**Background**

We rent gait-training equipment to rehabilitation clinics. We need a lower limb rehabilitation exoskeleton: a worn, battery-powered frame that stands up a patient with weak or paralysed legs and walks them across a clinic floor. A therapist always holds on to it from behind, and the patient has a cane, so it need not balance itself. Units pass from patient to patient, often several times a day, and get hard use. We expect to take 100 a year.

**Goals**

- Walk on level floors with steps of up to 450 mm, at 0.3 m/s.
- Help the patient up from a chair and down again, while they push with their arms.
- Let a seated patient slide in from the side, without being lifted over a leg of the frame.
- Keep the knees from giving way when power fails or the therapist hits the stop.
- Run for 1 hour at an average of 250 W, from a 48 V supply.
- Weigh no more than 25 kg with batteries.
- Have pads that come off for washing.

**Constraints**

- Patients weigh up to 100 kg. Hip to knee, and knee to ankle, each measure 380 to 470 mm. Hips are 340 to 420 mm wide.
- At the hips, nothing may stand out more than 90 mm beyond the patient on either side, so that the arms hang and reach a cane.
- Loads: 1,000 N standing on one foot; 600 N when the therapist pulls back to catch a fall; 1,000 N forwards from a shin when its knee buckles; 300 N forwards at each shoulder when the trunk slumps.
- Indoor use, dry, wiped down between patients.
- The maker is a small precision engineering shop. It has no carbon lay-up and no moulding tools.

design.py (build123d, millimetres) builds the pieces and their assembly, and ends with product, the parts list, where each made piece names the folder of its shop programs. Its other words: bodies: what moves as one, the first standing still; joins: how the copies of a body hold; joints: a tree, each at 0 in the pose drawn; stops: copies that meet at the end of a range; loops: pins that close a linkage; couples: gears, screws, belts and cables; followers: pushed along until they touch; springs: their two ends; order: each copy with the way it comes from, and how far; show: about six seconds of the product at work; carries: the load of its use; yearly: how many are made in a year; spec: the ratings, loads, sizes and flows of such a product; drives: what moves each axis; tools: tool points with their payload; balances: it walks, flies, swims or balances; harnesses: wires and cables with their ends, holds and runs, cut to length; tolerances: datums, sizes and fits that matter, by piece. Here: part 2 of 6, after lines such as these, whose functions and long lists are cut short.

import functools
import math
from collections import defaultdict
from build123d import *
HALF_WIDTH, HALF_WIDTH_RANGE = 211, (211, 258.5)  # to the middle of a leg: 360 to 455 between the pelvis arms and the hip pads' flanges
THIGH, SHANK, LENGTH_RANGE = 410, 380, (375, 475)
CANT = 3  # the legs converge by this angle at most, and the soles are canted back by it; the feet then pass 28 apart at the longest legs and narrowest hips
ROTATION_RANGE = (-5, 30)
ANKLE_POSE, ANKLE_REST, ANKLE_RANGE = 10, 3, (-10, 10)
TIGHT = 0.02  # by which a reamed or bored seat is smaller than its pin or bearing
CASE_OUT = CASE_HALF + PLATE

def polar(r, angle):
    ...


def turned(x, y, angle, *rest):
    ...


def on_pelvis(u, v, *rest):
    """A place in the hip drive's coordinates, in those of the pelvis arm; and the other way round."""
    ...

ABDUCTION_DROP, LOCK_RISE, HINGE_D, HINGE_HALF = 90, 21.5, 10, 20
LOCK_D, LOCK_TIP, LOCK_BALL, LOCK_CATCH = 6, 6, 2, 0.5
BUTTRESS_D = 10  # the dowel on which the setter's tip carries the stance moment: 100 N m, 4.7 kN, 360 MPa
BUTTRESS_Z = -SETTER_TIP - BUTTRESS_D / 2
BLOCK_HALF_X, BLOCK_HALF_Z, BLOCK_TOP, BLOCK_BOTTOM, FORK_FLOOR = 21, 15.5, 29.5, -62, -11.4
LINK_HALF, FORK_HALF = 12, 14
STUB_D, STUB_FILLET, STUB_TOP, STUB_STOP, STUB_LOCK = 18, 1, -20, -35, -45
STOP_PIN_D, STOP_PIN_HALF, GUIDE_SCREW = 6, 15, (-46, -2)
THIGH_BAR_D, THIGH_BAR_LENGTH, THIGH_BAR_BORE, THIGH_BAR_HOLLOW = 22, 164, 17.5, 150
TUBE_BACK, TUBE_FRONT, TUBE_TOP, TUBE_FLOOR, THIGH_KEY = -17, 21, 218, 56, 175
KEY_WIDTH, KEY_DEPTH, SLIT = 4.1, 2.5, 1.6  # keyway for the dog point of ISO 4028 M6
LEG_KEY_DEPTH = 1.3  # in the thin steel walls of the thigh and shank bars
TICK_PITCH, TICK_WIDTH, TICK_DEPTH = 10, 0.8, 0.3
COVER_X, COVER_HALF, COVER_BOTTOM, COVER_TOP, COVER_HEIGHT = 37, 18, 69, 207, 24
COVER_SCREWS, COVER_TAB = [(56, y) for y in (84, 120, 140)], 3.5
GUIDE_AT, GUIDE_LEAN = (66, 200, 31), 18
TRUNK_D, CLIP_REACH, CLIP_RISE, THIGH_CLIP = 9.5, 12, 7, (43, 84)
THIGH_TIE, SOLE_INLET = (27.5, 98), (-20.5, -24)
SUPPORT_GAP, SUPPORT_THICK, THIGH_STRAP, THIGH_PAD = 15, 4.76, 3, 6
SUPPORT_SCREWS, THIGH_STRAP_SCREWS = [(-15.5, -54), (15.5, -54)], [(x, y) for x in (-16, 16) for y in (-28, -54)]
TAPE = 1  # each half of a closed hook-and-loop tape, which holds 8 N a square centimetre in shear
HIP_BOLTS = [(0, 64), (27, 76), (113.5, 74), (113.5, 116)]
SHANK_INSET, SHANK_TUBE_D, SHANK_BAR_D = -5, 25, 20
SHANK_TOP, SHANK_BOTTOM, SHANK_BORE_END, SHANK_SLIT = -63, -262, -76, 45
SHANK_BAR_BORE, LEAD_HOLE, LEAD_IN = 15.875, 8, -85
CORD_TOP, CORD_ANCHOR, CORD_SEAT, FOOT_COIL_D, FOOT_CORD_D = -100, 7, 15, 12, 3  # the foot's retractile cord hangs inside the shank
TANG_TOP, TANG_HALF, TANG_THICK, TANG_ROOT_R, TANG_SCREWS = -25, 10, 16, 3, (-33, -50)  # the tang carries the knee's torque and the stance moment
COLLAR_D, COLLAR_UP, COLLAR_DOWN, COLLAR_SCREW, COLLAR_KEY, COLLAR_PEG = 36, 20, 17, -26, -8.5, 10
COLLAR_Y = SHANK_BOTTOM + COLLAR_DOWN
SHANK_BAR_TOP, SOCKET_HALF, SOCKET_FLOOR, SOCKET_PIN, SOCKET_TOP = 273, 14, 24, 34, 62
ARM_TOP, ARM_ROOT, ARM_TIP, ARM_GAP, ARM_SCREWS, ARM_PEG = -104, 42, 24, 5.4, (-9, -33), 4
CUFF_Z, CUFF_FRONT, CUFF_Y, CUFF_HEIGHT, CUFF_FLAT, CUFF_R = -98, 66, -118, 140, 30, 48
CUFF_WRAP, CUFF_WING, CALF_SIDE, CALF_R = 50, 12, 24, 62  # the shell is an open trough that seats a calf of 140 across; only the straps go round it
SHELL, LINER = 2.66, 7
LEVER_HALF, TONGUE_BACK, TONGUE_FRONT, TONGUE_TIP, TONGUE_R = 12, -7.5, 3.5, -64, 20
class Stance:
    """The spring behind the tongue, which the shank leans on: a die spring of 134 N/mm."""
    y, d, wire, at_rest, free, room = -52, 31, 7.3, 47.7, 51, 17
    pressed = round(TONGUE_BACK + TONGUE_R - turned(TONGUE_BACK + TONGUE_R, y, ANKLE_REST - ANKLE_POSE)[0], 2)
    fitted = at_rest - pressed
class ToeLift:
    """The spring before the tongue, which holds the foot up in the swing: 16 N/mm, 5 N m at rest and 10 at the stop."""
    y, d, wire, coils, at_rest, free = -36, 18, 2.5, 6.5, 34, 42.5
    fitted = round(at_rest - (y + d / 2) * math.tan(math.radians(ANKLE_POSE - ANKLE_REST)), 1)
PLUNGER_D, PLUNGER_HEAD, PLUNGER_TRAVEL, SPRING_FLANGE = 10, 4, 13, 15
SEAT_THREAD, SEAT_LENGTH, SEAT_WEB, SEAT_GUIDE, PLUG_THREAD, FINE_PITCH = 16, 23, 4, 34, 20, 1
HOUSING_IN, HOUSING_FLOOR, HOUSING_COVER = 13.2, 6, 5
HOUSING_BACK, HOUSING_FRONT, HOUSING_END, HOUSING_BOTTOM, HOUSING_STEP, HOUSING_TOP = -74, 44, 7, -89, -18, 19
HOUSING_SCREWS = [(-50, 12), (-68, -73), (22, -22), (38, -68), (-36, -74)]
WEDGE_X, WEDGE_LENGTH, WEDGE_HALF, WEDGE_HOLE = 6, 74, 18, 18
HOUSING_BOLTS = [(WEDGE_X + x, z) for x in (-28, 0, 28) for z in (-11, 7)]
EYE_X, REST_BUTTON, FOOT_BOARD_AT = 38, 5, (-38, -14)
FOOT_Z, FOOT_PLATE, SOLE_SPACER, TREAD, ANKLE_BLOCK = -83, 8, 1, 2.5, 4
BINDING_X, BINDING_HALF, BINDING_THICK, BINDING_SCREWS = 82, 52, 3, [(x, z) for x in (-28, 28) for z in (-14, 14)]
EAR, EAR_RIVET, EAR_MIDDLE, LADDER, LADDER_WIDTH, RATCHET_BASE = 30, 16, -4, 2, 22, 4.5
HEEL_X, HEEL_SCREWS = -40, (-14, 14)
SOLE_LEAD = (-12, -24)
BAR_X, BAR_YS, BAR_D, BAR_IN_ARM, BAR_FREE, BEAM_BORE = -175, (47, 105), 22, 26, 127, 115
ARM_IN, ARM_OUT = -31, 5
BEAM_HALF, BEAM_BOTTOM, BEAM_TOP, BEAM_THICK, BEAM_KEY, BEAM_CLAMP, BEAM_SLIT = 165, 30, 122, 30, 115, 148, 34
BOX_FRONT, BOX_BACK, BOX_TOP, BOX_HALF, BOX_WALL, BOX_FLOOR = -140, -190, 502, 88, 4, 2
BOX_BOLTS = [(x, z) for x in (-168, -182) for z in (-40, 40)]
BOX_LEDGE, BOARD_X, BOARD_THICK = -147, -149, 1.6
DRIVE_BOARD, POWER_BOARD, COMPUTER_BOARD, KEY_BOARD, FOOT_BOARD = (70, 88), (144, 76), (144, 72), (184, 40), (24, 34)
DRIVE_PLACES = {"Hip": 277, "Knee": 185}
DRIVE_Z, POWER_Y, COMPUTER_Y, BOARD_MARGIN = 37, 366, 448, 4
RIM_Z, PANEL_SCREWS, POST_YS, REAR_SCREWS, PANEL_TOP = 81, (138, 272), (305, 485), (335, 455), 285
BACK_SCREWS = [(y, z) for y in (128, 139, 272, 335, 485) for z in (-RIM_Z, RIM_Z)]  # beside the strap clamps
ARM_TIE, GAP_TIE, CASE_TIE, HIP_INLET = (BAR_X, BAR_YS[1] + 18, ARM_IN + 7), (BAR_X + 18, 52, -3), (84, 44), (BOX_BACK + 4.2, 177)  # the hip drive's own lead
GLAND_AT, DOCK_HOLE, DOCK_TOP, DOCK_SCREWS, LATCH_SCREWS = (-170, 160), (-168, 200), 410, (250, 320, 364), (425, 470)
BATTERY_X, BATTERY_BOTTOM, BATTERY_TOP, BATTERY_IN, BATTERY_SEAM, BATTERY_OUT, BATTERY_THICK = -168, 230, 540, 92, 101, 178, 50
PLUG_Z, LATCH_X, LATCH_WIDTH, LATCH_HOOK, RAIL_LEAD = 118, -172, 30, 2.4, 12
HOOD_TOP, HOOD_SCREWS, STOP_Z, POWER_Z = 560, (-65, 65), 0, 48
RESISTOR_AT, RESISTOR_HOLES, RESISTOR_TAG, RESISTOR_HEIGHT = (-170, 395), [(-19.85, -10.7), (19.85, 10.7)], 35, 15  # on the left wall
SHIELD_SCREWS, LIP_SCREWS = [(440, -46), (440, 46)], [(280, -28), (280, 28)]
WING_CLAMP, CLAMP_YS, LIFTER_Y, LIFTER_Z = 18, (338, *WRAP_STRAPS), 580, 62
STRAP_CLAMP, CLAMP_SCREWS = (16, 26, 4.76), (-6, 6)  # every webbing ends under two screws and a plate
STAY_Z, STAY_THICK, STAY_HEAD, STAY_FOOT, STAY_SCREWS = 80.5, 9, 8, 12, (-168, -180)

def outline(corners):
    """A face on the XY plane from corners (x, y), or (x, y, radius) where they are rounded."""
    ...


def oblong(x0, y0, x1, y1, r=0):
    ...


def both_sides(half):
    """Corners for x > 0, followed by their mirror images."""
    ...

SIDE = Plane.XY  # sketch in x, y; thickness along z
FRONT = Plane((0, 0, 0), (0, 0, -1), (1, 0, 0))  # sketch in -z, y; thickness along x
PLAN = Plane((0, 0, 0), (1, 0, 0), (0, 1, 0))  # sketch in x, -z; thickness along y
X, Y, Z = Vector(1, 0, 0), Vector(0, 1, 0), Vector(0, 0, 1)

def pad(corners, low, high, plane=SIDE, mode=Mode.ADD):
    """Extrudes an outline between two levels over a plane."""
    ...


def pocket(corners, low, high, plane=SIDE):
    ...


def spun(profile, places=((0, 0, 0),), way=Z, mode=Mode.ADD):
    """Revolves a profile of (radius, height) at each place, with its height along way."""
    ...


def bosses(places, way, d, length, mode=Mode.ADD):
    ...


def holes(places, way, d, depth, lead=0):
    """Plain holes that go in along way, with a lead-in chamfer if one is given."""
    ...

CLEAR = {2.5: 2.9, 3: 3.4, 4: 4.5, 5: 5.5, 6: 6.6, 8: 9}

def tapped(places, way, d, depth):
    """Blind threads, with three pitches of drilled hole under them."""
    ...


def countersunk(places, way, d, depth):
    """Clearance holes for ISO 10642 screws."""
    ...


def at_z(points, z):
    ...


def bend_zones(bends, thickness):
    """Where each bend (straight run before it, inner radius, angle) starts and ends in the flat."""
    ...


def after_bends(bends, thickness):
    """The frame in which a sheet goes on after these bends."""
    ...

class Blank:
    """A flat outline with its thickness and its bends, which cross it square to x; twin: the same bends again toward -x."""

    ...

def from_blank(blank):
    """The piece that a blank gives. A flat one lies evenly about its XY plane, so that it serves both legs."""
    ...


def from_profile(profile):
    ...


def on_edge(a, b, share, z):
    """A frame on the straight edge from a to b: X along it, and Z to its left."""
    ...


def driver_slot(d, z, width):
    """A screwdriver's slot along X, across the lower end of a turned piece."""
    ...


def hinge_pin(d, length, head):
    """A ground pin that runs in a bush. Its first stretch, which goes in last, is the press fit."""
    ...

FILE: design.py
@functools.cache
def make_right_connector_cover():
    """On the outer thigh: hides the leg's plugs, takes the trunk in at its foot, and guides the loop beside its top."""
    def arch(half, height):
        return [(COVER_X - half, -CASE_OUT), (COVER_X - half, -CASE_OUT - height, half - 3), (COVER_X + half, -CASE_OUT - height, half - 3), (COVER_X + half, -CASE_OUT)]

    way = Vector(*polar(1, 90 + GUIDE_LEAN))
    with BuildPart() as p:
        pad(arch(COVER_HALF, COVER_HEIGHT), COVER_BOTTOM, COVER_TOP, PLAN)
        fillet([e for y in (0, -1) for e in p.faces().sort_by(Axis.Y)[y].edges() if e.center().Z > CASE_OUT + 1], 2)
        pad(oblong(COVER_X + 10, 194, GUIDE_AT[0], 204), CASE_OUT + 6, CASE_OUT + 14)
        spun([(0, -14), (9, -14), (9, 14), (0, 14)], [GUIDE_AT], way)
        pocket(arch(COVER_HALF - 2, COVER_HEIGHT - 2), COVER_BOTTOM + 6, COVER_TOP - 2, PLAN)
        with BuildPart():  # the screws lie in scallops in the front flank
            bosses(at_z(COVER_SCREWS, CASE_OUT), Z, 9, COVER_HEIGHT)
            pad(arch(COVER_HALF, COVER_HEIGHT), COVER_BOTTOM, COVER_TOP, PLAN, Mode.INTERSECT)
        bosses(at_z(COVER_SCREWS, CASE_OUT), Z, 9, COVER_TAB)
        holes(at_z(COVER_SCREWS, CASE_OUT + COVER_TAB), Z, 6, COVER_HEIGHT)
        spun([(0, -14), (7.8, -14), (6.8, -9), (6.8, 9), (7.8, 14), (0, 14)], [GUIDE_AT], way, Mode.SUBTRACT)
        mouth = Pos(*GUIDE_AT[:2]) * Rot(0, 0, GUIDE_LEAN) * outline(oblong(-TRUNK_D / 2 - 0.25, -14, TRUNK_D / 2 + 0.25, 14))
        pocket(mouth, CASE_OUT, GUIDE_AT[2])  # the guide is open toward the plate, so that it goes over the laid trunk
        pocket(oblong(THIGH_CLIP[0] - 6.5, -CASE_OUT - 2 * CLIP_RISE, THIGH_CLIP[0] + 6.5, 0, 6), COVER_BOTTOM, COVER_BOTTOM + 6, PLAN)
        pocket(oblong(COVER_X - 16, COVER_BOTTOM, COVER_X, COVER_BOTTOM + 6), CASE_OUT, CASE_OUT + 12)  # way out for the sensor leads
        holes(at_z(COVER_SCREWS, CASE_OUT), Z, CLEAR[2.5], COVER_TAB)
    return p.part


# ---- Thigh

@functools.cache
def make_right_abduction_block():
    """Forks over the hip crank, and bears the thigh bar's stub, whose cross pin runs in two slots and ends the thigh's rotation."""
    inward, outward = (turned(STOP_PIN_HALF - 0.6, STOP_PIN_D / 2, abs(angle))[1] + 0.03 for angle in ROTATION_RANGE)
    half = STOP_PIN_D / 2 + 0.5
    with BuildPart() as p:
        pad([(BLOCK_HALF_Z, BLOCK_BOTTOM, 2), (BLOCK_HALF_Z, -4, 20), (9 - BUTTRESS_Z, 16, 9), (9 - BUTTRESS_Z, BLOCK_TOP, 8), (-7, BLOCK_TOP, 7), (-BLOCK_HALF_Z, 4, 20),
             (-BLOCK_HALF_Z, BLOCK_BOTTOM, 2)], -BLOCK_HALF_X, BLOCK_HALF_X, FRONT)
        pocket(oblong(-FORK_HALF - 0.2, FORK_FLOOR, FORK_HALF + 0.2, 40), -30, 30)
        holes([(BLOCK_HALF_X, 0, 0)], -X, HINGE_D - TIGHT, 2 * BLOCK_HALF_X, 0.3)
        holes([(BLOCK_HALF_X, LOCK_RISE, BUTTRESS_Z)], -X, BUTTRESS_D - TIGHT, 2 * BLOCK_HALF_X, 0.3)
        holes([(BLOCK_HALF_X, LOCK_RISE, 0)], -X, LOCK_D + 0.1, 2 * BLOCK_HALF_X, 0.6)
        holes([(0, BLOCK_BOTTOM, 0)], Y, STUB_D + 2, STUB_TOP - BLOCK_BOTTOM, 0.4)
        holes([(0, FORK_FLOOR, 0)], -Y, 24, FORK_FLOOR - STUB_TOP)
        holes([(0, STUB_LOCK, BLOCK_HALF_Z)], -Z, LOCK_D + 0.1, 2 * BLOCK_HALF_Z, 0.6)
        for s in (1, -1):
            pocket(oblong(s * inward, STUB_STOP - half, -s * outward, STUB_STOP + half, 2.5), s * 5, s * BLOCK_HALF_X, FRONT)
        holes([(BLOCK_HALF_X, *GUIDE_SCREW)], -X, 6, 14)
        tapped(at_z(SUPPORT_SCREWS, -BLOCK_HALF_Z), Z, 5, 12)
    return p.part


def keyway(d, depth, low, high, side):
    """A keyway along Z on the +X or -X side of a bar, between the two end places of its key."""
    pocket(oblong(-KEY_WIDTH / 2, low - KEY_WIDTH / 2, KEY_WIDTH / 2, high + KEY_WIDTH / 2, KEY_WIDTH / 2), side * (d / 2 - depth), side * d, Plane.YZ)


def ticks(d, heights):
    """Length marks on both flanks of a bar."""
    marks = [Plane.XY.offset(z - TICK_WIDTH / 2) * outline(oblong(-d / 2, s * (d / 2 - TICK_DEPTH), d / 2, s * d)) for z in heights for s in (1, -1)]
    extrude(marks, TICK_WIDTH, dir=Z, mode=Mode.SUBTRACT)


TRAVEL = LENGTH_RANGE[1] - LENGTH_RANGE[0]
BAR_SHOULDER = BLOCK_BOTTOM - 1
STUB_LENGTH = STUB_TOP - BAR_SHOULDER + 0.2
THIGH_BAR = [(THIGH_BAR_BORE / 2, -THIGH_BAR_LENGTH), (10, -THIGH_BAR_LENGTH), (10.97, 1 - THIGH_BAR_LENGTH), (10.97, 0), (8.97, 0, STUB_FILLET), (8.97, STUB_LENGTH - 0.6), (8.4, STUB_LENGTH),
             (0, STUB_LENGTH), (0, THIGH_BAR_HOLLOW - THIGH_BAR_LENGTH), (THIGH_BAR_BORE / 2, THIGH_BAR_HOLLOW - THIGH_BAR_LENGTH)]
THIGH_SHORTEST = ABDUCTION_DROP - BAR_SHOULDER - LENGTH_RANGE[0]  # the knee, seen from the bar's shoulder
THIGH_TICKS = [THIGH_SHORTEST + TUBE_TOP - k for k in range(0, TRAVEL + 1, TICK_PITCH)]


def make_thigh_bar():
    """Along Z, with its shoulder at the origin."""
    with BuildPart() as p:
        spun(THIGH_BAR)
        tapped([(0, 0, STUB_LENGTH)], -Z, 6, 10)
        keyway(THIGH_BAR_D, LEG_KEY_DEPTH, THIGH_SHORTEST + THIGH_KEY - TRAVEL, THIGH_SHORTEST + THIGH_KEY, -1)
        holes([(-STUB_D / 2, 0, STUB_STOP - BAR_SHOULDER)], X, STOP_PIN_D - TIGHT, STUB_D)
        holes([(0, -STUB_D / 2, STUB_LOCK - BAR_SHOULDER)], Y, LOCK_D + 0.1, STUB_D)
        ticks(THIGH_BAR_D, THIGH_TICKS)
    return p.part


STUB_WASHER = [(3.3, 0), (11.75, 0), (11.75, 4), (6.72, 4), (3.3, 0.58)]


def make_stub_washer():
    return from_profile(STUB_WASHER)


def make_support_spacer():
    with BuildPart() as p:
        pad(oblong(-BLOCK_HALF_X, -8, BLOCK_HALF_X, 8, 4), -SUPPORT_GAP / 2, SUPPORT_GAP / 2)
        holes([(x, 0, SUPPORT_GAP / 2) for x, _ in SUPPORT_SCREWS], -Z, CLEAR[5], SUPPORT_GAP)
        holes([(0, STUB_LOCK - SUPPORT_SCREWS[0][1] + 2, SUPPORT_GAP / 2)], -Z, 14, SUPPORT_GAP)  # notch for the lock pin's tip
    return p.part


def make_cable_guide():
    """An eye on the front of the abduction block, through which the trunk slides."""
    with BuildPart() as p:
        pad(oblong(0, -7, 4, 7), -8, 33)
        spun(oblong(0, 0, 11, 8), [(12, 0, 25)])
        spun([(0, 0), (9, 0), (7.5, 2), (7.5, 6), (9, 8), (0, 8)], [(12, 0, 25)], mode=Mode.SUBTRACT)
        holes([(0, 0, 0)], X, CLEAR[6], 4)
    return p.part


THIGH_R, THIGH_FLAT, THIGH_SLOPE, THIGH_LEVEL, THIGH_STRAP_Y, SUPPORT_WRAP = 75, 46, 0.24, 20, -38, 51
THIGH_BENDS = [(THIGH_FLAT / 2, THIGH_R, 180)]
THIGH_STRAP_END = bend_zones(THIGH_BENDS, THIGH_STRAP)[0][1] + THIGH_FLAT / 2 - 0.5


def cradle_layer(thickness, under, grow, **cuts):
    """One layer of the thigh's cradle, which lies on layers of the thickness under."""
    bends = [(THIGH_FLAT / 2, THIGH_R - under - thickness, SUPPORT_WRAP)]
    tip = bend_zones(bends, thickness)[0][1] + 8 + grow
    return Blank(both_sides([(0, -64 - grow, 60), (tip, -84 - grow, 6), (tip, grow - 38, 6), (20, 9 + grow, 6)]), thickness, bends, twin=True, **cuts)


def thigh_support_blank():
    """A stiff cradle round the outer half of the thigh."""
    return cradle_layer(SUPPORT_THICK, 0, 0, round_holes=[(x, 0, CLEAR[5]) for x, _ in SUPPORT_SCREWS])


def make_thigh_support():
    with BuildPart() as p:
        add(from_blank(thigh_support_blank()))
        holes(at_z(THIGH_STRAP_SCREWS, 0), Z, 4, SUPPORT_THICK)
    return p.part


def thigh_pad_blank():
    return cradle_layer(THIGH_PAD, SUPPORT_THICK, 2)


def make_thigh_pad():
    return from_blank(thigh_pad_blank())


def thigh_strap_blank():
    """It runs round the outside of the cradle, and so draws the thigh into it."""
    end, drop, low, high = THIGH_STRAP_END, THIGH_SLOPE * THIGH_STRAP_END, THIGH_STRAP_Y - 28, THIGH_STRAP_Y + 28
    return Blank(both_sides([(0, low, 80), (end - THIGH_LEVEL, low - drop, 80), (end, low - drop), (end, high - drop), (end - THIGH_LEVEL, high - drop, 80), (0, high, 80)]), THIGH_STRAP, THIGH_BENDS, twin=True,
                 round_holes=[(x, y, CLEAR[4]) for x, y in THIGH_STRAP_SCREWS])


def make_thigh_strap():
    return from_blank(thigh_strap_blank())


LOOP_WRAP, HOOK_WRAP, TAB_WRAP = 138, (34, 116), 116  # degrees from the inner thigh


def thigh_rise(angle):
    """How far the strap has risen at this angle from the inner thigh."""
    along = bend_zones([(THIGH_FLAT / 2, THIGH_R, angle)], THIGH_STRAP)[0][1]
    return (along - THIGH_LEVEL) * THIGH_SLOPE * THIGH_STRAP_END / (THIGH_STRAP_END - THIGH_LEVEL)


def thigh_tape(layer, start, end, rise):
    """A straight tape on the strap between two angles, with a free end of 4 beyond each. rise: +1 or -1."""
    bends = [(0, THIGH_R + THIGH_STRAP + layer * TAPE, end - start)]
    length = bend_zones(bends, TAPE)[0][1]
    slope = (thigh_rise(end) - thigh_rise(start)) / length
    return from_blank(Blank([(x, rise * (thigh_rise(start) + slope * x + y)) for x, y in ((-4, -25.8), (length + 4, -25.8), (length + 4, 25.8), (-4, 25.8))], TAPE, bends))


def thigh_tab_blank():
    """Bridges the strap's ends on the inner thigh, and hooks onto both. It closes on thighs of 500 to 660 round, with 120 x 50 of hook on the loop at each end."""
    bends, rise = [(THIGH_FLAT / 2, THIGH_R + THIGH_STRAP + 2 * TAPE, TAB_WRAP)], thigh_rise(TAB_WRAP)
    end = bend_zones(bends, 2)[0][1] + 20
    return Blank(both_sides([(THIGH_LEVEL, -28), (end, rise - 23, 12), (end, rise + 33, 12), (THIGH_LEVEL, 28)]), 2, bends, twin=True)


def make_thigh_tab():
    return from_blank(thigh_tab_blank())


# ---- Shank

SHANK_TUBE = [(10.4, SHANK_BOTTOM), (12, SHANK_BOTTOM), (12.48, SHANK_BOTTOM + 0.5), (12.48, TANG_TOP), (0, TANG_TOP), (0, SHANK_BORE_END),
              (CORD_SEAT / 2, SHANK_BORE_END), (CORD_SEAT / 2, CORD_TOP + 1.35), (9.75, CORD_TOP), (10, CORD_TOP), (10, SHANK_BOTTOM + 0.4)]
TANG_FLANKS = (TANG_HALF - 0.06, TANG_THICK / 2)


def make_shank_tube():
    """Along Z, with the knee at the origin. Its end is slit, for the collar to close it on the bar."""
    with BuildPart() as p:
        spun(SHANK_TUBE)
        for plane, flank in zip((Plane.XZ, Plane.YZ), TANG_FLANKS):
            for s in (1, -1):
                pocket([(s * flank, 0), (s * flank, SHANK_TOP, TANG_ROOT_R), (s * 20, SHANK_TOP), (s * 20, 0)], -20, 20, plane)
        holes([(0, -TANG_THICK / 2, z) for z in TANG_SCREWS], Y, 5, TANG_THICK)
        holes([(-SHANK_TUBE_D / 2, 0, LEAD_IN)], X, LEAD_HOLE, SHANK_TUBE_D / 2)
        holes([(-SHANK_TUBE_D / 2, 0, ARM_TOP - ARM_PEG / 2)], X, ARM_PEG - TIGHT, SHANK_TUBE_D / 2)
        holes([(SHANK_TUBE_D / 2, 0, COLLAR_Y + COLLAR_PEG)], -X, KEY_WIDTH, SHANK_TUBE_D / 2)
        holes([(SHANK_TUBE_D / 2, 0, COLLAR_Y + COLLAR_KEY)], -X, 6.1, SHANK_TUBE_D / 2)
        pocket(oblong(-SLIT / 2, -20, SLIT / 2, 20), SHANK_BOTTOM, SHANK_BOTTOM + SHANK_SLIT)
    return p.part


def make_shank_collar():
    """One screw draws it shut, and with it the tube's slit end on the bar; a key screw pegs it to the tube, and another runs in the bar's keyway."""
    with BuildPart() as p:
        with BuildSketch(Plane.XY.offset(-COLLAR_DOWN)) as plan:
            Circle(COLLAR_D / 2)
            add(outline(oblong(-34, -8, 0, 8)))
            fillet([v for v in plan.vertices() if -20 < v.X < 0], 7)
        extrude(amount=COLLAR_DOWN + COLLAR_UP)
        pad([(20, -COLLAR_DOWN), (20, COLLAR_UP), (-19, COLLAR_UP), (-33, 7, 8), (-33, -7, 8), (-21, -COLLAR_DOWN)], -20, 20, Plane.XZ, Mode.INTERSECT)
        holes([(0, 0, COLLAR_UP)], -Z, SHANK_TUBE_D, COLLAR_UP + COLLAR_DOWN, 0.4)
        pocket(oblong(-40, -SLIT / 2, 0, SLIT / 2), -COLLAR_DOWN, COLLAR_UP)
        holes([(COLLAR_SCREW, -8, 0)], Y, CLEAR[6], 16)
        holes([(COLLAR_D / 2, 0, z) for z in (COLLAR_KEY, COLLAR_PEG)], -X, 6, 10)
    return p.part


# 0.05 tight in the ankle lever's socket, on whose floor it stands
SHANK_BAR = [(SHANK_BAR_BORE / 2, SOCKET_FLOOR), (9.4, SOCKET_FLOOR), (10.025, SOCKET_FLOOR + 1.5), (10.025, SOCKET_TOP), (9.97, SOCKET_TOP), (9.97, SHANK_BAR_TOP - 1), (9.4, SHANK_BAR_TOP),
             (8.6, SHANK_BAR_TOP), (SHANK_BAR_BORE / 2, SHANK_BAR_TOP - 2)]
SHANK_TICKS = [LENGTH_RANGE[0] + SHANK_BOTTOM + k for k in range(0, TRAVEL + 1, TICK_PITCH)]


def make_shank_bar():
    """A steel tube along Z, with the ankle at the origin."""
    key = LENGTH_RANGE[0] + COLLAR_Y + COLLAR_KEY
    with BuildPart() as p:
        spun(SHANK_BAR)
        keyway(SHANK_BAR_D, LEG_KEY_DEPTH, key, key + TRAVEL, 1)
        holes([(0, -SOCKET_HALF, SOCKET_PIN)], Y, 5, 2 * SOCKET_HALF)
        ticks(SHANK_BAR_D, SHANK_TICKS)
    return p.part


ARM_REACH = CUFF_Z - SHANK_INSET
CUFF_SCREWS = [(y - ARM_TIP / 2, z) for y in (-6, 6) for z in (-7, 7)]


@functools.cache
def make_right_shin_arm():
    """Clamps on the shank tube, up against a peg that sets its height and keeps it from turning, and sweeps round to the front of the shin cuff. The origin is on the tube, at the arm's top."""
    front = CUFF_FRONT
    with BuildPart() as p:
        pad([(-16, -16, 16), (-16, 16, 16), (12, 16, 8), (18, 13, 8), (30, 13, 3), (30, 1, 0), (front + 5, 1, 40), (front + 5, -ARM_REACH - 19, 7), (front, -ARM_REACH - 13),
             (front, -ARM_REACH + 13), (front + 14, -ARM_REACH + 13, 5), (front + 14, -10, 48), (20, -10, 8), (10, -16, 8)], -ARM_ROOT, 0, PLAN)
        pad([(-20, 0), (-20, -ARM_ROOT), (32, -ARM_ROOT, 10), (front + 2, -ARM_TIP, 10), (100, -ARM_TIP), (100, 0)], -120, 20, SIDE, Mode.INTERSECT)
        holes([(0, 0, 0)], -Y, SHANK_TUBE_D, ARM_ROOT, 0.4)
        pocket(oblong(0, -ARM_ROOT, 30, 0), -1 - ARM_GAP, -1)
        for y in ARM_SCREWS:
            holes([(24, y, 16)], -Z, 9.5, 11)
            holes([(24, y, 10)], -Z, CLEAR[5], 11)
            holes([(24, y, -1)], -Z, 5, 14)
        tapped([(front, y, ARM_REACH + z) for y, z in CUFF_SCREWS], X, 4, 8.5)
        pocket(oblong(-20, -KEY_WIDTH / 2, -10, KEY_WIDTH / 2), -ARM_PEG, 0, PLAN)
        pocket(Pos(40, -3.4) * Rot(0, 0, 11) * outline(oblong(-7, -2.5, 7, 2.5, 2.5)), -6, 0, PLAN)
    return p.part


def shin_shell_blank():
    bends = [(CUFF_FLAT / 2, CUFF_R - SHELL, CUFF_WRAP)]
    end = bend_zones(bends, SHELL)[0][1] + CUFF_WING
    return Blank(oblong(-end, -CUFF_HEIGHT / 2 + 6, end, CUFF_HEIGHT / 2 - 6, 11), SHELL, bends, twin=True)


def make_shin_shell():
    with BuildPart() as p:
        add(from_blank(shin_shell_blank()))
        countersunk([(z, ARM_TOP + y - CUFF_Y, SHELL) for y, z in CUFF_SCREWS], -Z, 4, SHELL)
    return p.part


def shin_front(radius):
    """The bends of a layer of the shin cuff, from its middle to its side."""
    return [(CUFF_FLAT / 2, radius, CUFF_WRAP), (CUFF_WING, radius, 90 - CUFF_WRAP)]


def shin_liner_blank():
    """Its soft wings reach past the shell's edges."""
    bends = [(CUFF_FLAT / 2, CUFF_R - SHELL - LINER, CUFF_WRAP)]
    end = bend_zones(bends, LINER)[0][1] + 2 * CUFF_WING
    return Blank(oblong(-end, -CUFF_HEIGHT / 2, end, CUFF_HEIGHT / 2, 18), LINER, bends, twin=True)


def make_shin_liner():
    return from_blank(shin_liner_blank())


SHIN_STRAP, SHIN_STRAP_YS = 50, (-78, -154)


def round_calf(out):
    """The first three bends of the shin strap, or of a layer that lies so far out from its inside."""
    return [*shin_front(CUFF_R + out), (CALF_SIDE, CALF_R + out, 90)]


def shin_strap_blank():
    """From the shell's front once round the calf, and back to the front, level with the tapes on its start."""
    behind = 2 * (after_bends(shin_front(CUFF_R), 2).position.X - 2 - CALF_R + TAPE)
    bends = [*round_calf(0), (behind, CALF_R, 90), (CALF_SIDE, CUFF_R + 2 * TAPE, 90 - CUFF_WRAP), (CUFF_WING, CUFF_R + 2 * TAPE, CUFF_WRAP)]
    return Blank(oblong(3 - CUFF_FLAT / 2, -SHIN_STRAP / 2, bend_zones(bends, 2)[-1][1] + 2, SHIN_STRAP / 2), 2, bends)


def make_shin_strap():
    return from_blank(shin_strap_blank())


def tape(bends, start, run_out, width):
    """One half of a hook-and-loop tape, as it lies on its strap."""
    end = bend_zones(bends, TAPE)[-1][1] + run_out
    return from_blank(Blank(oblong(start, -width / 2, end, width / 2), TAPE, bends))


def shin_tab_blank():
    """Sewn to the strap's end, it laps over the strap's start. Its 110 x 50 of hook lie wholly on the loop for calves of 340 to 460 round."""
    bends, half = shin_front(CUFF_R + 2 + 2 * TAPE), SHIN_STRAP / 2
    corner = bend_zones(bends, 2)[1][1]
    return Blank([(-corner - 2, half), (-corner - 2, -half), (corner + CALF_SIDE + 12, -half, 16), (corner + CALF_SIDE + 12, half, 16)], 2, bends, twin=True)


def make_shin_tab():
    return from_blank(shin_tab_blank())


# ---- Ankle and foot, drawn about the ankle's pivot with the foot level

LEAD_SLANT = 45
SHANK_WAY, LEAD_WAY = Vector(*polar(1, 90 - ANKLE_REST)), Vector(*polar(1, 270 - LEAD_SLANT))
LEAD_WAY_D, LEAD_WAY_LENGTH, LEAD_SPOT_D, NOSE_LOW, NOSE_HIGH = 7, 19, 10, -2, 10
LEAD_MOUTH = SHANK_WAY * SOCKET_FLOOR + LEAD_WAY * 15
SOLE_FRAME = Pos(0, HOUSING_BOTTOM, 0) * Rot(-CANT, 0, 0)
SOLE_UP = Vector(0, *polar(1, -CANT))


def make_ankle_lever():
    """Ends the shank. Its tongue stands between the springs, and rolls on the plunger; its nose carries the eye screw."""
    def on_shank(x, y, *rest):
        return turned(x, y, -ANKLE_REST, *rest)

    back, front, half, drill = TONGUE_BACK, TONGUE_FRONT, SOCKET_HALF, SHANK_BAR_D / 2 - 0.25
    top = [on_shank(-half, SOCKET_TOP, 2), on_shank(half, SOCKET_TOP, 2)]
    root = (half + NOSE_HIGH * SHANK_WAY.X) / SHANK_WAY.Y
    with BuildPart() as p:
        pad([*top, (root, NOSE_HIGH, 5), (EYE_X + 9, NOSE_HIGH, 3), (EYE_X + 9, NOSE_LOW, 3), (half, NOSE_LOW, 8), (front, -22, 10), (front, TONGUE_TIP, 2),
             (back + 4, TONGUE_TIP, 1), (back, TONGUE_TIP + 6, TONGUE_R), (back, -30, 40), on_shank(-half, -2, 20)], -LEVER_HALF, LEVER_HALF)
        pad([*top, on_shank(half, SOCKET_FLOOR, 2), on_shank(-half, SOCKET_FLOOR, 2)], -half, half)
        holes([(0, 0, LEVER_HALF)], -Z, 14, 2 * LEVER_HALF, 0.3)
        holes([SHANK_WAY * SOCKET_TOP], -SHANK_WAY, SHANK_BAR_D, SOCKET_TOP - SOCKET_FLOOR, 0.5)
        spun([(0, 0), (drill, 0), (0, 0.6 * drill)], [SHANK_WAY * SOCKET_FLOOR], -SHANK_WAY, Mode.SUBTRACT)  # the drill's point
        holes([LEAD_MOUTH], LEAD_WAY, LEAD_SPOT_D, half)  # spot face, square to the lead's way
        holes([LEAD_MOUTH], -LEAD_WAY, LEAD_WAY_D, LEAD_WAY_LENGTH)  # the foot's lead goes from the socket into the housing
        holes([SHANK_WAY * SOCKET_PIN + Z * half], -Z, 5 - TIGHT, 2 * half)
        holes([(EYE_X, NOSE_HIGH, 0)], -Y, 8, NOSE_HIGH - NOSE_LOW)
        holes([(front, ToeLift.y, 0)], -X, 10 - TIGHT, half)
    return p.part


HOUSING = [(-31, HOUSING_BOTTOM), (HOUSING_FRONT, HOUSING_BOTTOM), (HOUSING_FRONT, HOUSING_STEP, 2), (22, HOUSING_STEP, 6.6), (13, HOUSING_TOP, 10), (-56, HOUSING_TOP, 5),
           (HOUSING_BACK, -34, 20), (HOUSING_BACK, -77, 5), (-31, -79, 6.6)]
HOUSING_HOLLOWS = [oblong(-17, -86, 1, -72, 3.3), oblong(11, -86, 29, -72, 3.3), [(20, -49, 3.3), (41, -49, 3.3), (41, -63, 3.3), (23, -63, 3.3)],
                   oblong(-67, -69, 10, -35, 3.3), oblong(-16, -42, 36, -26, 3.3)]  # room for the stance spring, and less weight
BOLT_MOUTHS = [(x, HOUSING_BOTTOM, z / SOLE_UP.Y) for x, z in HOUSING_BOLTS]
BOLT_THREAD, FOOT_BOARD_HOLES = 15, [(-8.5, 0), (8.5, 0)]


@functools.cache
def make_right_ankle_housing():
    def on_stop(y, *rest):
        """A place on the wall that the lever's tongue meets in plantar flexion."""
        c, s = polar(1, ANKLE_REST - ANKLE_RANGE[0])
        return ((TONGUE_FRONT - y * s) / c, y, *rest)

    floor, rear, fore = -HOUSING_IN, HOUSING_BACK + HOUSING_END, HOUSING_FRONT - HOUSING_END
    with BuildPart() as p:
        pad(HOUSING, floor - HOUSING_FLOOR, HOUSING_IN)
        pocket([(-19, 25), (-19, 16), (-44, 16, 3.3), (-44, 6), (-57, 6, 3.3), (-70, -32, 3.3), (-24, -32), (-24, Stance.y + Stance.room), (rear, Stance.y + Stance.room, 3.3),
                (rear, Stance.y - Stance.room, 3.3), on_stop(Stance.y - Stance.room, 3.3), on_stop(ToeLift.y - 10.2), (fore, ToeLift.y - 10.2, 3.3), (fore, ToeLift.y + 10.2, 3.3), (13, ToeLift.y + 10.2), (13, HOUSING_STEP),
                (30, HOUSING_STEP), (30, 25)], floor, HOUSING_IN)
        for hollow in HOUSING_HOLLOWS:
            pocket(hollow, floor - 3.5, HOUSING_IN)
        spots = [(FOOT_BOARD_AT[0] + x, FOOT_BOARD_AT[1] + y) for x, y in FOOT_BOARD_HOLES]
        holes(at_z(spots, floor), -Z, 2.5, HOUSING_FLOOR)
        holes([(0, 0, floor)], -Z, 12 - TIGHT, HOUSING_FLOOR, 0.3)
        tapped(at_z(HOUSING_SCREWS, HOUSING_IN), -Z, 3, 7)
        tapped([Vector(mouth) - SOLE_UP for mouth in BOLT_MOUTHS], SOLE_UP, 5, BOLT_THREAD + 1)
        holes([(HOUSING_FRONT, ToeLift.y, 0)], -X, PLUG_THREAD, HOUSING_END + 4)
        holes([(HOUSING_BACK, Stance.y, 0)], X, SEAT_THREAD, HOUSING_END)
        holes([(EYE_X - 1, HOUSING_STEP, 0)], -Y, 4 - TIGHT, 10)
        holes([(*SOLE_INLET, floor)], -Z, LEAD_HOLE, HOUSING_FLOOR)  # way in for the sole's lead
    return p.part


@functools.cache
def make_right_ankle_cover():
    top = HOUSING_IN + HOUSING_COVER
    with BuildPart() as p:
        pad(HOUSING, HOUSING_IN, top)
        pocket([(-55, 6, 6.6), (-14, 6, 6.6), (-14, -28, 6.6), (34, -28, 6.6), (34, -60, 6.6), (30, -84, 6.6), (-26, -84, 6.6), (-26, -66), (-69, -66, 6.6), (-69, -34, 6.6)], HOUSING_IN, top - 2)
        holes([(0, 0, HOUSING_IN)], Z, 12.01, 4, 0.3)
        countersunk(at_z(HOUSING_SCREWS, top), -Z, 3, HOUSING_COVER)
    return p.part


SPRING_SEAT = [(5.5, -SEAT_LENGTH), (SEAT_THREAD / 2 - 0.7, -SEAT_LENGTH), (SEAT_THREAD / 2, 0.7 - SEAT_LENGTH), (SEAT_THREAD / 2, -6), (7.2, -6), (7.2, -3),
               (SPRING_FLANGE, -3), (SPRING_FLANGE, 0), (7.8, 0), (7.8, SEAT_GUIDE - 1),
               (7, SEAT_GUIDE), (PLUNGER_D / 2, SEAT_GUIDE), (PLUNGER_D / 2, 0), (CLEAR[6] / 2, 0), (CLEAR[6] / 2, -SEAT_WEB), (5.5, -SEAT_WEB)]


def make_spring_seat():
    """Guides the plunger. It screws 4.3 in and out: 2.8 for a rest angle of 0 to 6 degrees, and 1.5 to make up for the draw screw inside it, which sets the preload from 13 to 33 N m."""
    with BuildPart() as p:
        spun(SPRING_SEAT)
        driver_slot(SEAT_THREAD, -SEAT_LENGTH, 2)
    return p.part


PLUNGER = [(0, PLUNGER_TRAVEL), (PLUNGER_D / 2 - 0.5, PLUNGER_TRAVEL), (PLUNGER_D / 2 - 0.04, PLUNGER_TRAVEL + 0.5), (PLUNGER_D / 2 - 0.04, Stance.at_rest), (SPRING_FLANGE, Stance.at_rest),
           (SPRING_FLANGE, Stance.at_rest + PLUNGER_HEAD - 1.5), (PLUNGER_D / 2, Stance.at_rest + PLUNGER_HEAD), (0, Stance.at_rest + PLUNGER_HEAD)]


def make_spring_plunger():
    """The draw screw holds it back, so that the stance spring pushes no further than the rest angle."""
    with BuildPart() as p:
        spun(PLUNGER)
        tapped([(0, 0, PLUNGER_TRAVEL)], Z, 6, 16)
    return p.part


PLUG_LENGTH = HOUSING_FRONT - TONGUE_FRONT - ToeLift.at_rest
SPRING_PLUG = [(0, -PLUG_LENGTH), (PLUG_THREAD / 2, -PLUG_LENGTH), (PLUG_THREAD / 2, -0.7), (PLUG_THREAD / 2 - 0.7, 0), (6.2, 0), (6.2, 3), (5.2, 4), (0, 4)]


def make_spring_plug():
    """The toe spring goes in slack, and this plug sets its force."""
    with BuildPart() as p:
        spun(SPRING_PLUG)
        driver_slot(PLUG_THREAD, -PLUG_LENGTH, 2)
    return p.part


def coil(spring):
    return from_profile(oblong(spring.d / 2 - spring.wire, 0, spring.d / 2, spring.fitted))


def make_ankle_spring():
    return coil(Stance)


def make_toe_spring():
    return coil(ToeLift)


ANKLE_PIN = hinge_pin(12, 36, HOUSING_FLOOR)


def make_ankle_pin():
    return from_profile(ANKLE_PIN)


def make_ankle_block():
    """A wedge that lets the sole lie flat under the converging leg."""
    rise = WEDGE_HALF * math.tan(math.radians(CANT))
    with BuildPart() as p:
        pad([(WEDGE_HALF, -ANKLE_BLOCK), (-WEDGE_HALF, -ANKLE_BLOCK), (-WEDGE_HALF, -rise), (WEDGE_HALF, rise)], -WEDGE_LENGTH / 2, WEDGE_LENGTH / 2, FRONT)
        holes([(x - WEDGE_X, -ANKLE_BLOCK, z) for x, z in HOUSING_BOLTS], Y, CLEAR[5], 2 * ANKLE_BLOCK)
        holes([(x, -ANKLE_BLOCK, 0) for x in (-14, 14)], Y, WEDGE_HOLE, 2 * ANKLE_BLOCK)  # less weight
    return p.part


# The sole's layers are drawn flat: x forward, y inward from the ankle.
SOLE = [(-88, 46, 30), (-36, 30, 20), (-36, -20, 8), (48, -20, 12), (96, 26, 40), (222, 22, 52), (214, 144, 56), (70, 138, 200), (-88, 122, 32)]

BINDING_TAPS, HEEL_TAPS = [(BINDING_X + x, -FOOT_Z + z) for x, z in BINDING_SCREWS], [(HEEL_X, -FOOT_Z + z) for z in HEEL_SCREWS]
# The foot plate is solid from the ankle block to the ball of the foot. Windows and upper pockets lie under binding, insole and heel stop, and the sensor's zones keep a flat back
PLATE_WINDOWS = [oblong(60, 94, 104, 131, 5), oblong(122, 120, 182, 135, 5), oblong(140, 30, 182, 42, 5), [(186, 33, 5), (214, 57, 20), (211, 109, 20), (186, 134, 5)]]
UPPER_POCKETS = [oblong(-71, 59, -45, 107, 5), oblong(124, 46, 150, 77, 5), oblong(116, 85, 150, 116, 5), oblong(153, 46, 182, 80, 5), oblong(153, 83, 182, 116, 5), oblong(60, 68, 104, 90, 5)]
UNDER_POCKETS = [[(-32, 34, 5), (-32, 56, 5), (-74, 56, 5), (-74, 46, 5)], [(-68, 110, 5), (-18, 110, 5), (-18, 125, 5), (-68, 120, 5)], [(-28, 32, 5), (4, 32, 5), (17, 58, 5), (-28, 58, 5)],
                 [(-14, 61, 5), (19, 61, 5), (35, 90, 5), (-14, 90, 5)], oblong(-15, 93, 15, 126, 5), [(18, 93, 5), (42, 93, 5), (56, 108, 5), (56, 132, 5), (18, 129, 5)]]
UPPER_FLOOR, UNDER_FLOOR = 1.8, 1.5
BOLT_WAYS = [(x, -z, 12) for x, z in HOUSING_BOLTS]


@functools.cache
def make_right_foot_plate():
    top = FOOT_PLATE / 2
    with BuildPart() as p:
        pad(SOLE, -top, top)
        for shapes, low, high in ((PLATE_WINDOWS, -top, top), (UPPER_POCKETS, UPPER_FLOOR - top, top), (UNDER_POCKETS, -top, top - UNDER_FLOOR)):
            for shape in shapes:
                pocket(shape, low, high)
        holes([(SOLE_LEAD[0], -SOLE_LEAD[1], top)], -Z, LEAD_HOLE, FOOT_PLATE)
        holes(at_z(BINDING_TAPS, FOOT_PLATE / 2), -Z, 4, FOOT_PLATE)
        holes(at_z(HEEL_TAPS, FOOT_PLATE / 2), -Z, 3, FOOT_PLATE)
        countersunk([(x, -z, -FOOT_PLATE / 2) for x, z in HOUSING_BOLTS], Z, 5, FOOT_PLATE)
    return p.part


def sensor_outline(grow):
    g = grow
    return [(-68 - g, 62 - g, 14), (-18 - g, 62 - g, 3), (-18 - g, 19 - g, 3), (-6 + g, 19 - g, 3), (-6 + g, 77 - g, 3), (125 - g, 77 - g, 3), (125 - g, 52 - g, 14), (180 + g, 52 - g, 14),
            (180 + g, 114 + g, 14), (125 - g, 114 + g, 14), (125 - g, 89 + g, 3), (-24 + g, 89 + g, 3), (-24 + g, 104 + g, 8), (-68 - g, 104 + g, 14)]


def sole_spacer_blank():
    return Blank(SOLE, SOLE_SPACER, openings=[sensor_outline(1)], round_holes=BOLT_WAYS)


def make_sole_spacer():
    return from_blank(sole_spacer_blank())


def tread_blank():
    return Blank(SOLE, TREAD, round_holes=BOLT_WAYS)


def make_tread():
    return from_blank(tread_blank())


INSOLE_DIMPLES = [(135, 81), *((x, y) for x in (151.5, 184) for y in (57, 81.5, 106))]


def insole_blank():
    return Blank([(120, 28, 4), (218, 25, 50), (211, 141, 54), (120, 137, 4)], 3, round_holes=[(x, y, 2.5) for x, y in INSOLE_DIMPLES])


def make_insole():
    return from_blank(insole_blank())


BINDING_BENDS = [(BINDING_HALF, 8, 90), (34, 52, 25)]


def binding_blank():
    """120 wide inside. Its two pliant ears spread for the sole, and the ladder strap draws them round the instep."""
    (_, a), (_, b) = bend_zones(BINDING_BENDS, BINDING_THICK)
    return Blank(both_sides([(a + 20, -36, 60), (b + EAR, EAR_MIDDLE - 24, 15), (b + EAR, EAR_MIDDLE + 24, 15), (a + 20, 36, 60)]), BINDING_THICK, BINDING_BENDS, twin=True,
                 round_holes=[(s * (b + EAR_RIVET), EAR_MIDDLE, 4.2) for s in (1, -1)])


def make_shoe_binding():
    with BuildPart() as p:
        add(from_blank(binding_blank()))
        countersunk([(z, x, BINDING_THICK) for x, z in BINDING_SCREWS], -Z, 4, BINDING_THICK)
    return p.part


def instep_strap():
    """Where the ladder strap's middle lies over the binding, its bend down to each ear, and how far after that its rivet sits."""
    lean, leaves = BINDING_BENDS[1][2], EAR + 5
    ear, (c, s) = (after_bends(BINDING_BENDS, BINDING_THICK) * Pos(leaves, 0, -LADDER - RATCHET_BASE / 2)).position, polar(1, lean)
    radius, shift = (ear.X - 4) / c, RATCHET_BASE / 2 / c
    return Pos(shift, EAR_MIDDLE, ear.Z + radius * (1 - s)) * Rot(180, 0, 0), (4, radius - LADDER, 90 - lean), leaves + shift * s - EAR_RIVET


HEEL_THICK = 3.04


def heel_stop_blank():
    return Blank([(-12, -26, 6), (62, -26, 20), (92, -14, 6), (92, -3, 2), (82, -3), (72, -9, 6), (54, -9, 4), (54, 9, 4), (72, 9, 6), (82, 3), (92, 3, 2), (92, 14, 6), (62, 26, 20), (-12, 26, 6)],
                 HEEL_THICK, [(32, 5, 90)])


def make_heel_stop():
    with BuildPart() as p:
        add(from_blank(heel_stop_blank()))
        countersunk([(0, y, HEEL_THICK) for y in HEEL_SCREWS], -Z, 3, HEEL_THICK)
    return p.part


# ---- Pelvis

ARM_SLOPE = [(78, 98, 10), (112, 131, 6)]  # the trunk lies on the arm's top edge, so that nothing stands proud toward the patient
ARM_LEDGE = on_edge(*ARM_SLOPE, 0.55, -ARM_IN - 6.1)


@functools.cache
def make_right_pelvis_arm():
    """Carries the hip drive on two guide bars. Drawn about the hip's pivot."""
    low, high = BAR_YS
    with BuildPart() as p:
        pad([(BAR_X - 18, low - 22, 16), (-120, 22, 30), (-40, 32, 20), (-9, 52, 10), on_pelvis(-12, 70, 10), on_pelvis(51, 98, 10), *(on_pelvis(*c) for c in ARM_SLOPE),
             (BAR_X + 18, high - 12, 7), (BAR_X + 18, high + 18, 16), (BAR_X - 18, high + 18, 16)], ARM_IN, -CASE_OUT)
        pad([(BAR_X - 18, low - 22 + 3, 16), (BAR_X + 18, low - 22 + 3, 16), (BAR_X + 18, high + 18, 16), (BAR_X - 18, high + 18, 16)], ARM_IN, ARM_OUT)
        pocket([(-108, 30, 6.6), (-41, 38, 6.6), (-30, 54, 6.6), (-59, 54, 3), (-59, 69, 6.6), (-108, 62, 6.6)], ARM_IN + 4, -CASE_OUT)
        pocket(oblong(BAR_X - 13, low + 17, BAR_X + 12, high - 17, 6.6), ARM_IN, ARM_OUT - 4)
        holes([(BAR_X, y, ARM_IN) for y in BAR_YS], Z, BAR_D, BAR_IN_ARM, 0.4)
        holes([(BAR_X, y, ARM_OUT) for y in BAR_YS], -Z, CLEAR[8], 10)
        holes([(BAR_X, y, ARM_OUT) for y in BAR_YS], -Z, 17, 4)
        bolts = [on_pelvis(u, v, ARM_IN) for u, v in HIP_BOLTS]
        holes(bolts, Z, CLEAR[6], -CASE_OUT - ARM_IN)
        holes(bolts, Z, 11, 6)
    return p.part


WIDTH_TRAVEL = HALF_WIDTH_RANGE[1] - HALF_WIDTH_RANGE[0]
GUIDE_BAR = [(7, -BAR_FREE), (10, -BAR_FREE), (10.96, 1 - BAR_FREE), (10.96, 0), (11.03, 0), (11.03, BAR_IN_ARM - 1.5), (10.4, BAR_IN_ARM), (0, BAR_IN_ARM), (0, -25), (7, -25)]


def make_guide_bar():
    """Pressed into the pelvis arm, from whose face it is measured; it slides in the beam."""
    key = BEAM_KEY - HALF_WIDTH_RANGE[0] - ARM_IN
    with BuildPart() as p:
        spun(GUIDE_BAR)
        tapped([(0, 0, BAR_IN_ARM)], -Z, 8, 16)
        keyway(BAR_D, KEY_DEPTH, key - WIDTH_TRAVEL, key, 1)
    return p.part


def make_pelvis_beam():
    back, front, middle = BAR_X - BEAM_THICK / 2, BAR_X + BEAM_THICK / 2, sum(BAR_YS) / 2
    with BuildPart() as p:
        pad(oblong(-BEAM_HALF, BEAM_BOTTOM, BEAM_HALF, BEAM_TOP, 2), back, front, FRONT)
        pocket(both_sides([(40, BEAM_BOTTOM + 5, 7), (40, middle - 15, 5), (126, middle - 15, 7), (126, middle + 15, 7), (33, middle + 15, 5), (33, BEAM_TOP - 5, 7)]), back + 2.5, front, FRONT)
        for s in (1, -1):
            holes([(BAR_X, y, s * BEAM_HALF) for y in BAR_YS], -s * Z, BAR_D, BEAM_BORE, 0.5)
            pocket(oblong(BAR_X - SLIT / 2, 0, BAR_X + SLIT / 2, 200), s * (BEAM_HALF - BEAM_SLIT), s * BEAM_HALF)
            holes([(back, middle, s * BEAM_CLAMP)], X, CLEAR[8], BEAM_THICK / 2)
            holes([(front, middle, s * BEAM_CLAMP)], -X, 8, BEAM_THICK / 2)
            holes([(BAR_X, BEAM_BOTTOM, s * BEAM_KEY)], Y, 6, 8)
            holes([(BAR_X, BEAM_TOP, s * BEAM_KEY)], -Y, 6, 8)
        tapped([(x, BEAM_TOP, z) for x, z in BOX_BOLTS], -Y, 6, 14)
    return p.part


# ---- Spine box and what it carries

def board_holes(size):
    return [(x * (size[0] / 2 - BOARD_MARGIN), y * (size[1] / 2 - BOARD_MARGIN)) for x in (-1, 1) for y in (-1, 1)]


BOARD_PLACES = [(DRIVE_BOARD, y, s * DRIVE_Z) for s in (1, -1) for y in DRIVE_PLACES.values()] + [(POWER_BOARD, POWER_Y, 0), (COMPUTER_BOARD, COMPUTER_Y, 0)]
BOX_FOOT, BOX_ROOF, LUG_Z = 11, 5, 75
RESISTOR_SCREWS = [(RESISTOR_AT[0] - b, RESISTOR_AT[1] + a) for a, b in RESISTOR_HOLES]


def make_spine_box():
    floor, wall = BOX_FRONT - BOX_FLOOR, BOX_HALF - BOX_WALL
    rim = [(LUG_Z, BEAM_TOP + BOX_FOOT, 6.6), (LUG_Z, PANEL_SCREWS[0] + 5, 3), (wall, PANEL_SCREWS[0] + 8, 6.6)]
    for y in (PANEL_SCREWS[1], POST_YS[0], *REAR_SCREWS):
        rim += [(wall, y - 8, 6.6), (LUG_Z, y - 5, 3), (LUG_Z, y + 5, 3), (wall, y + 8, 6.6)]
    rim += [(wall, POST_YS[1] - 8, 6.6), (LUG_Z, POST_YS[1] - 5, 3), (LUG_Z, BOX_TOP - BOX_ROOF, 6.6)]
    with BuildPart() as p:
        pad(oblong(-BOX_HALF, BEAM_TOP, BOX_HALF, BOX_TOP, 4), BOX_BACK, BOX_FRONT, FRONT)
        pocket(both_sides(rim), BOX_BACK, BOX_LEDGE, FRONT)
        posts = [(y + b, z + a) for size, y, z in BOARD_PLACES for a, b in board_holes(size)]
        rows = sorted({y for y, _ in posts})
        for low, high in zip(rows[::2], rows[1::2]):  # a bay under each row of boards
            pocket(oblong(0.5 - LUG_Z, low + 3.5, LUG_Z - 0.5, high - 3.5, 6.6), BOX_LEDGE, floor, FRONT)
        islands = [outline(oblong(-10, low - 3.5, 10, high + 3.5, 3)) for low, high in (rows[1:3], (rows[3], rows[3]))]
        middle = both_sides([(10, rows[0] + 3.5, 2.8), (10, rows[0] - 6, 6.6), (64, rows[0] - 6, 6.6), (64, BOX_TOP - BOX_ROOF - 0.5, 6.6)])
        pocket(outline(middle).cut(*islands).face(), BOX_LEDGE, floor, FRONT)  # room under every socket's pins
        holes([(BOX_FRONT, y, z) for y, z in posts], -X, 3, BOX_FRONT - BOX_LEDGE)
        for s in (1, -1):
            tapped([(BOX_BACK, y, s * RIM_Z) for y in PANEL_SCREWS + REAR_SCREWS], X, 4, 9)
            tapped([(BOX_BACK, y, s * RIM_Z) for y in POST_YS], X, 6, 14)
            tapped([(x, BOX_TOP, s * STAY_Z) for x in STAY_SCREWS], -Y, 5, 9.5)
            holes([(*GLAND_AT, s * BOX_HALF)], -s * Z, 16, BOX_WALL)  # M16 x 1.5 cable gland
            holes([(*DOCK_HOLE, s * BOX_HALF)], -s * Z, 17, BOX_WALL)
            x, y, r = *HIP_INLET, LEAD_HOLE / 2
            pocket(oblong(x - 3 * r, y - r, x + r, y + r, r), s * wall, s * BOX_HALF)  # the hip's lead is laid in with its plugs on, and the ribbed panel shuts the notch
            holes([(x, y, s * BOX_HALF) for x, ys in ((BATTERY_X, DOCK_SCREWS), (LATCH_X, LATCH_SCREWS)) for y in ys], -s * Z, 4, BOX_WALL)
        tapped([(BOX_FRONT, y, z) for y, z in BACK_SCREWS], -X, 5, 10)
        holes(at_z(RESISTOR_SCREWS, -BOX_HALF), Z, 3, BOX_WALL)
        holes(at_z(RESISTOR_SCREWS, BOX_HALF), -Z, CLEAR[6], BOX_WALL)  # the driver's way to the resistor's screws, behind the battery
        holes([(x, BEAM_TOP, z) for x, z in BOX_BOLTS], Y, CLEAR[6], BOX_FOOT)
        holes([(BATTERY_X, BOX_TOP, z) for z in HOOD_SCREWS], -Y, 4, BOX_ROOF)
        holes([(BATTERY_X, BOX_TOP, z) for z in (STOP_Z, POWER_Z, -POWER_Z)], -Y, 19, BOX_ROOF)
    return p.part


@functools.cache
def make_right_shoulder_stay():
    """Stands on the spine box and takes a shoulder strap's pull: the lifter is clamped between its head and the back plate."""
    face, low, high, foot = BOX_FRONT - WEBBING, LIFTER_Y - STRAP_CLAMP[0] / 2, LIFTER_Y + STRAP_CLAMP[0] / 2, BOX_TOP + STAY_FOOT
    with BuildPart() as p:
        pad([(face, BOX_TOP), (face, high), (face - STAY_HEAD, high), (face - STAY_HEAD, low), (face - 15, foot, 6.6), (BOX_BACK + 4, foot, 1), (BOX_BACK + 4, BOX_TOP)],
            STAY_Z - STAY_THICK / 2, STAY_Z + STAY_THICK / 2)
        pad(oblong(face - STAY_HEAD, low, face, high), LIFTER_Z - STRAP_CLAMP[1] / 2, STAY_Z)
        holes([(x, foot, STAY_Z) for x in STAY_SCREWS], -Y, CLEAR[5], STAY_FOOT)
        holes([(face, LIFTER_Y, LIFTER_Z + z) for z in CLAMP_SCREWS], -X, 4, STAY_HEAD)
    return p.part


RIBS, RIB_PITCH, PANEL_THICK = 12, 10, 2


def make_ribbed_panel():
    """Vents the servo drives through the slots between its ribs."""
    first = -(RIBS - 1) * RIB_PITCH / 2
    with BuildPart() as p:
        pad(oblong(-BOX_HALF, BEAM_TOP, BOX_HALF, PANEL_TOP, 4), BOX_BACK - PANEL_THICK, BOX_BACK, FRONT)
        for k in range(RIBS):
            z = first + k * RIB_PITCH
            pad(oblong(z - 1.5, BEAM_TOP + 12, z + 1.5, PANEL_TOP - 10), BOX_BACK - 9, BOX_BACK, FRONT)
        for k in range(RIBS - 1):
            z = first + (k + 0.5) * RIB_PITCH
            for low in (BEAM_TOP + 18, PANEL_TOP - 66):
                pocket(oblong(z - 2, low, z + 2, low + 50, 2), BOX_BACK - PANEL_THICK, BOX_BACK, FRONT)
        holes([(BOX_BACK, y, s * RIM_Z) for y in PANEL_SCREWS for s in (1, -1)], -X, CLEAR[4], PANEL_THICK)
        holes([(BOX_BACK, y, z) for y, z in LIP_SCREWS], -X, CLEAR[3], PANEL_THICK)
    return p.part


SHIELD_FOOT, SHIELD_SEAT, SHIELD_FACE = BOX_BACK - 3, BOX_BACK - 16, BOX_BACK - 19


def shield_outline(inset):
    return outline(both_sides([(48 - inset, 372 + inset, 24 - inset), (70 - inset, 440, 60), (70 - inset, 498 - inset, 14 - inset)]))


def make_rear_shield():
    """Under it the radio's antenna is clear of metal."""
    with BuildPart() as p:
        loft([FRONT.offset(SHIELD_FOOT) * shield_outline(0), FRONT.offset(SHIELD_FACE) * shield_outline(9)], ruled=True)
        loft([FRONT.offset(SHIELD_FOOT) * shield_outline(2.8), FRONT.offset(SHIELD_FACE + 2.5) * shield_outline(10.5)], ruled=True, mode=Mode.SUBTRACT)
        bosses([(SHIELD_FACE, 462, 0)], -X, 46, 1.5)  # badge
        pad(oblong(-28, 408, 28, 418, 4), SHIELD_FACE - 1.5, SHIELD_FACE, FRONT)
        pocket(outline(oblong(-56, 452, -36, 480, 2)) - outline(oblong(-55, 453, -37, 479, 1)), SHIELD_FACE, SHIELD_FACE + 1, FRONT)
        spots = [(SHIELD_FACE, y, z) for y, z in SHIELD_SCREWS]
        bosses(spots, X, 12, SHIELD_SEAT + 2 - SHIELD_FACE)
        holes(spots, X, 8, SHIELD_SEAT - SHIELD_FACE)
        holes(spots, X, 3.2, SHIELD_SEAT + 2 - SHIELD_FACE)
    return p.part
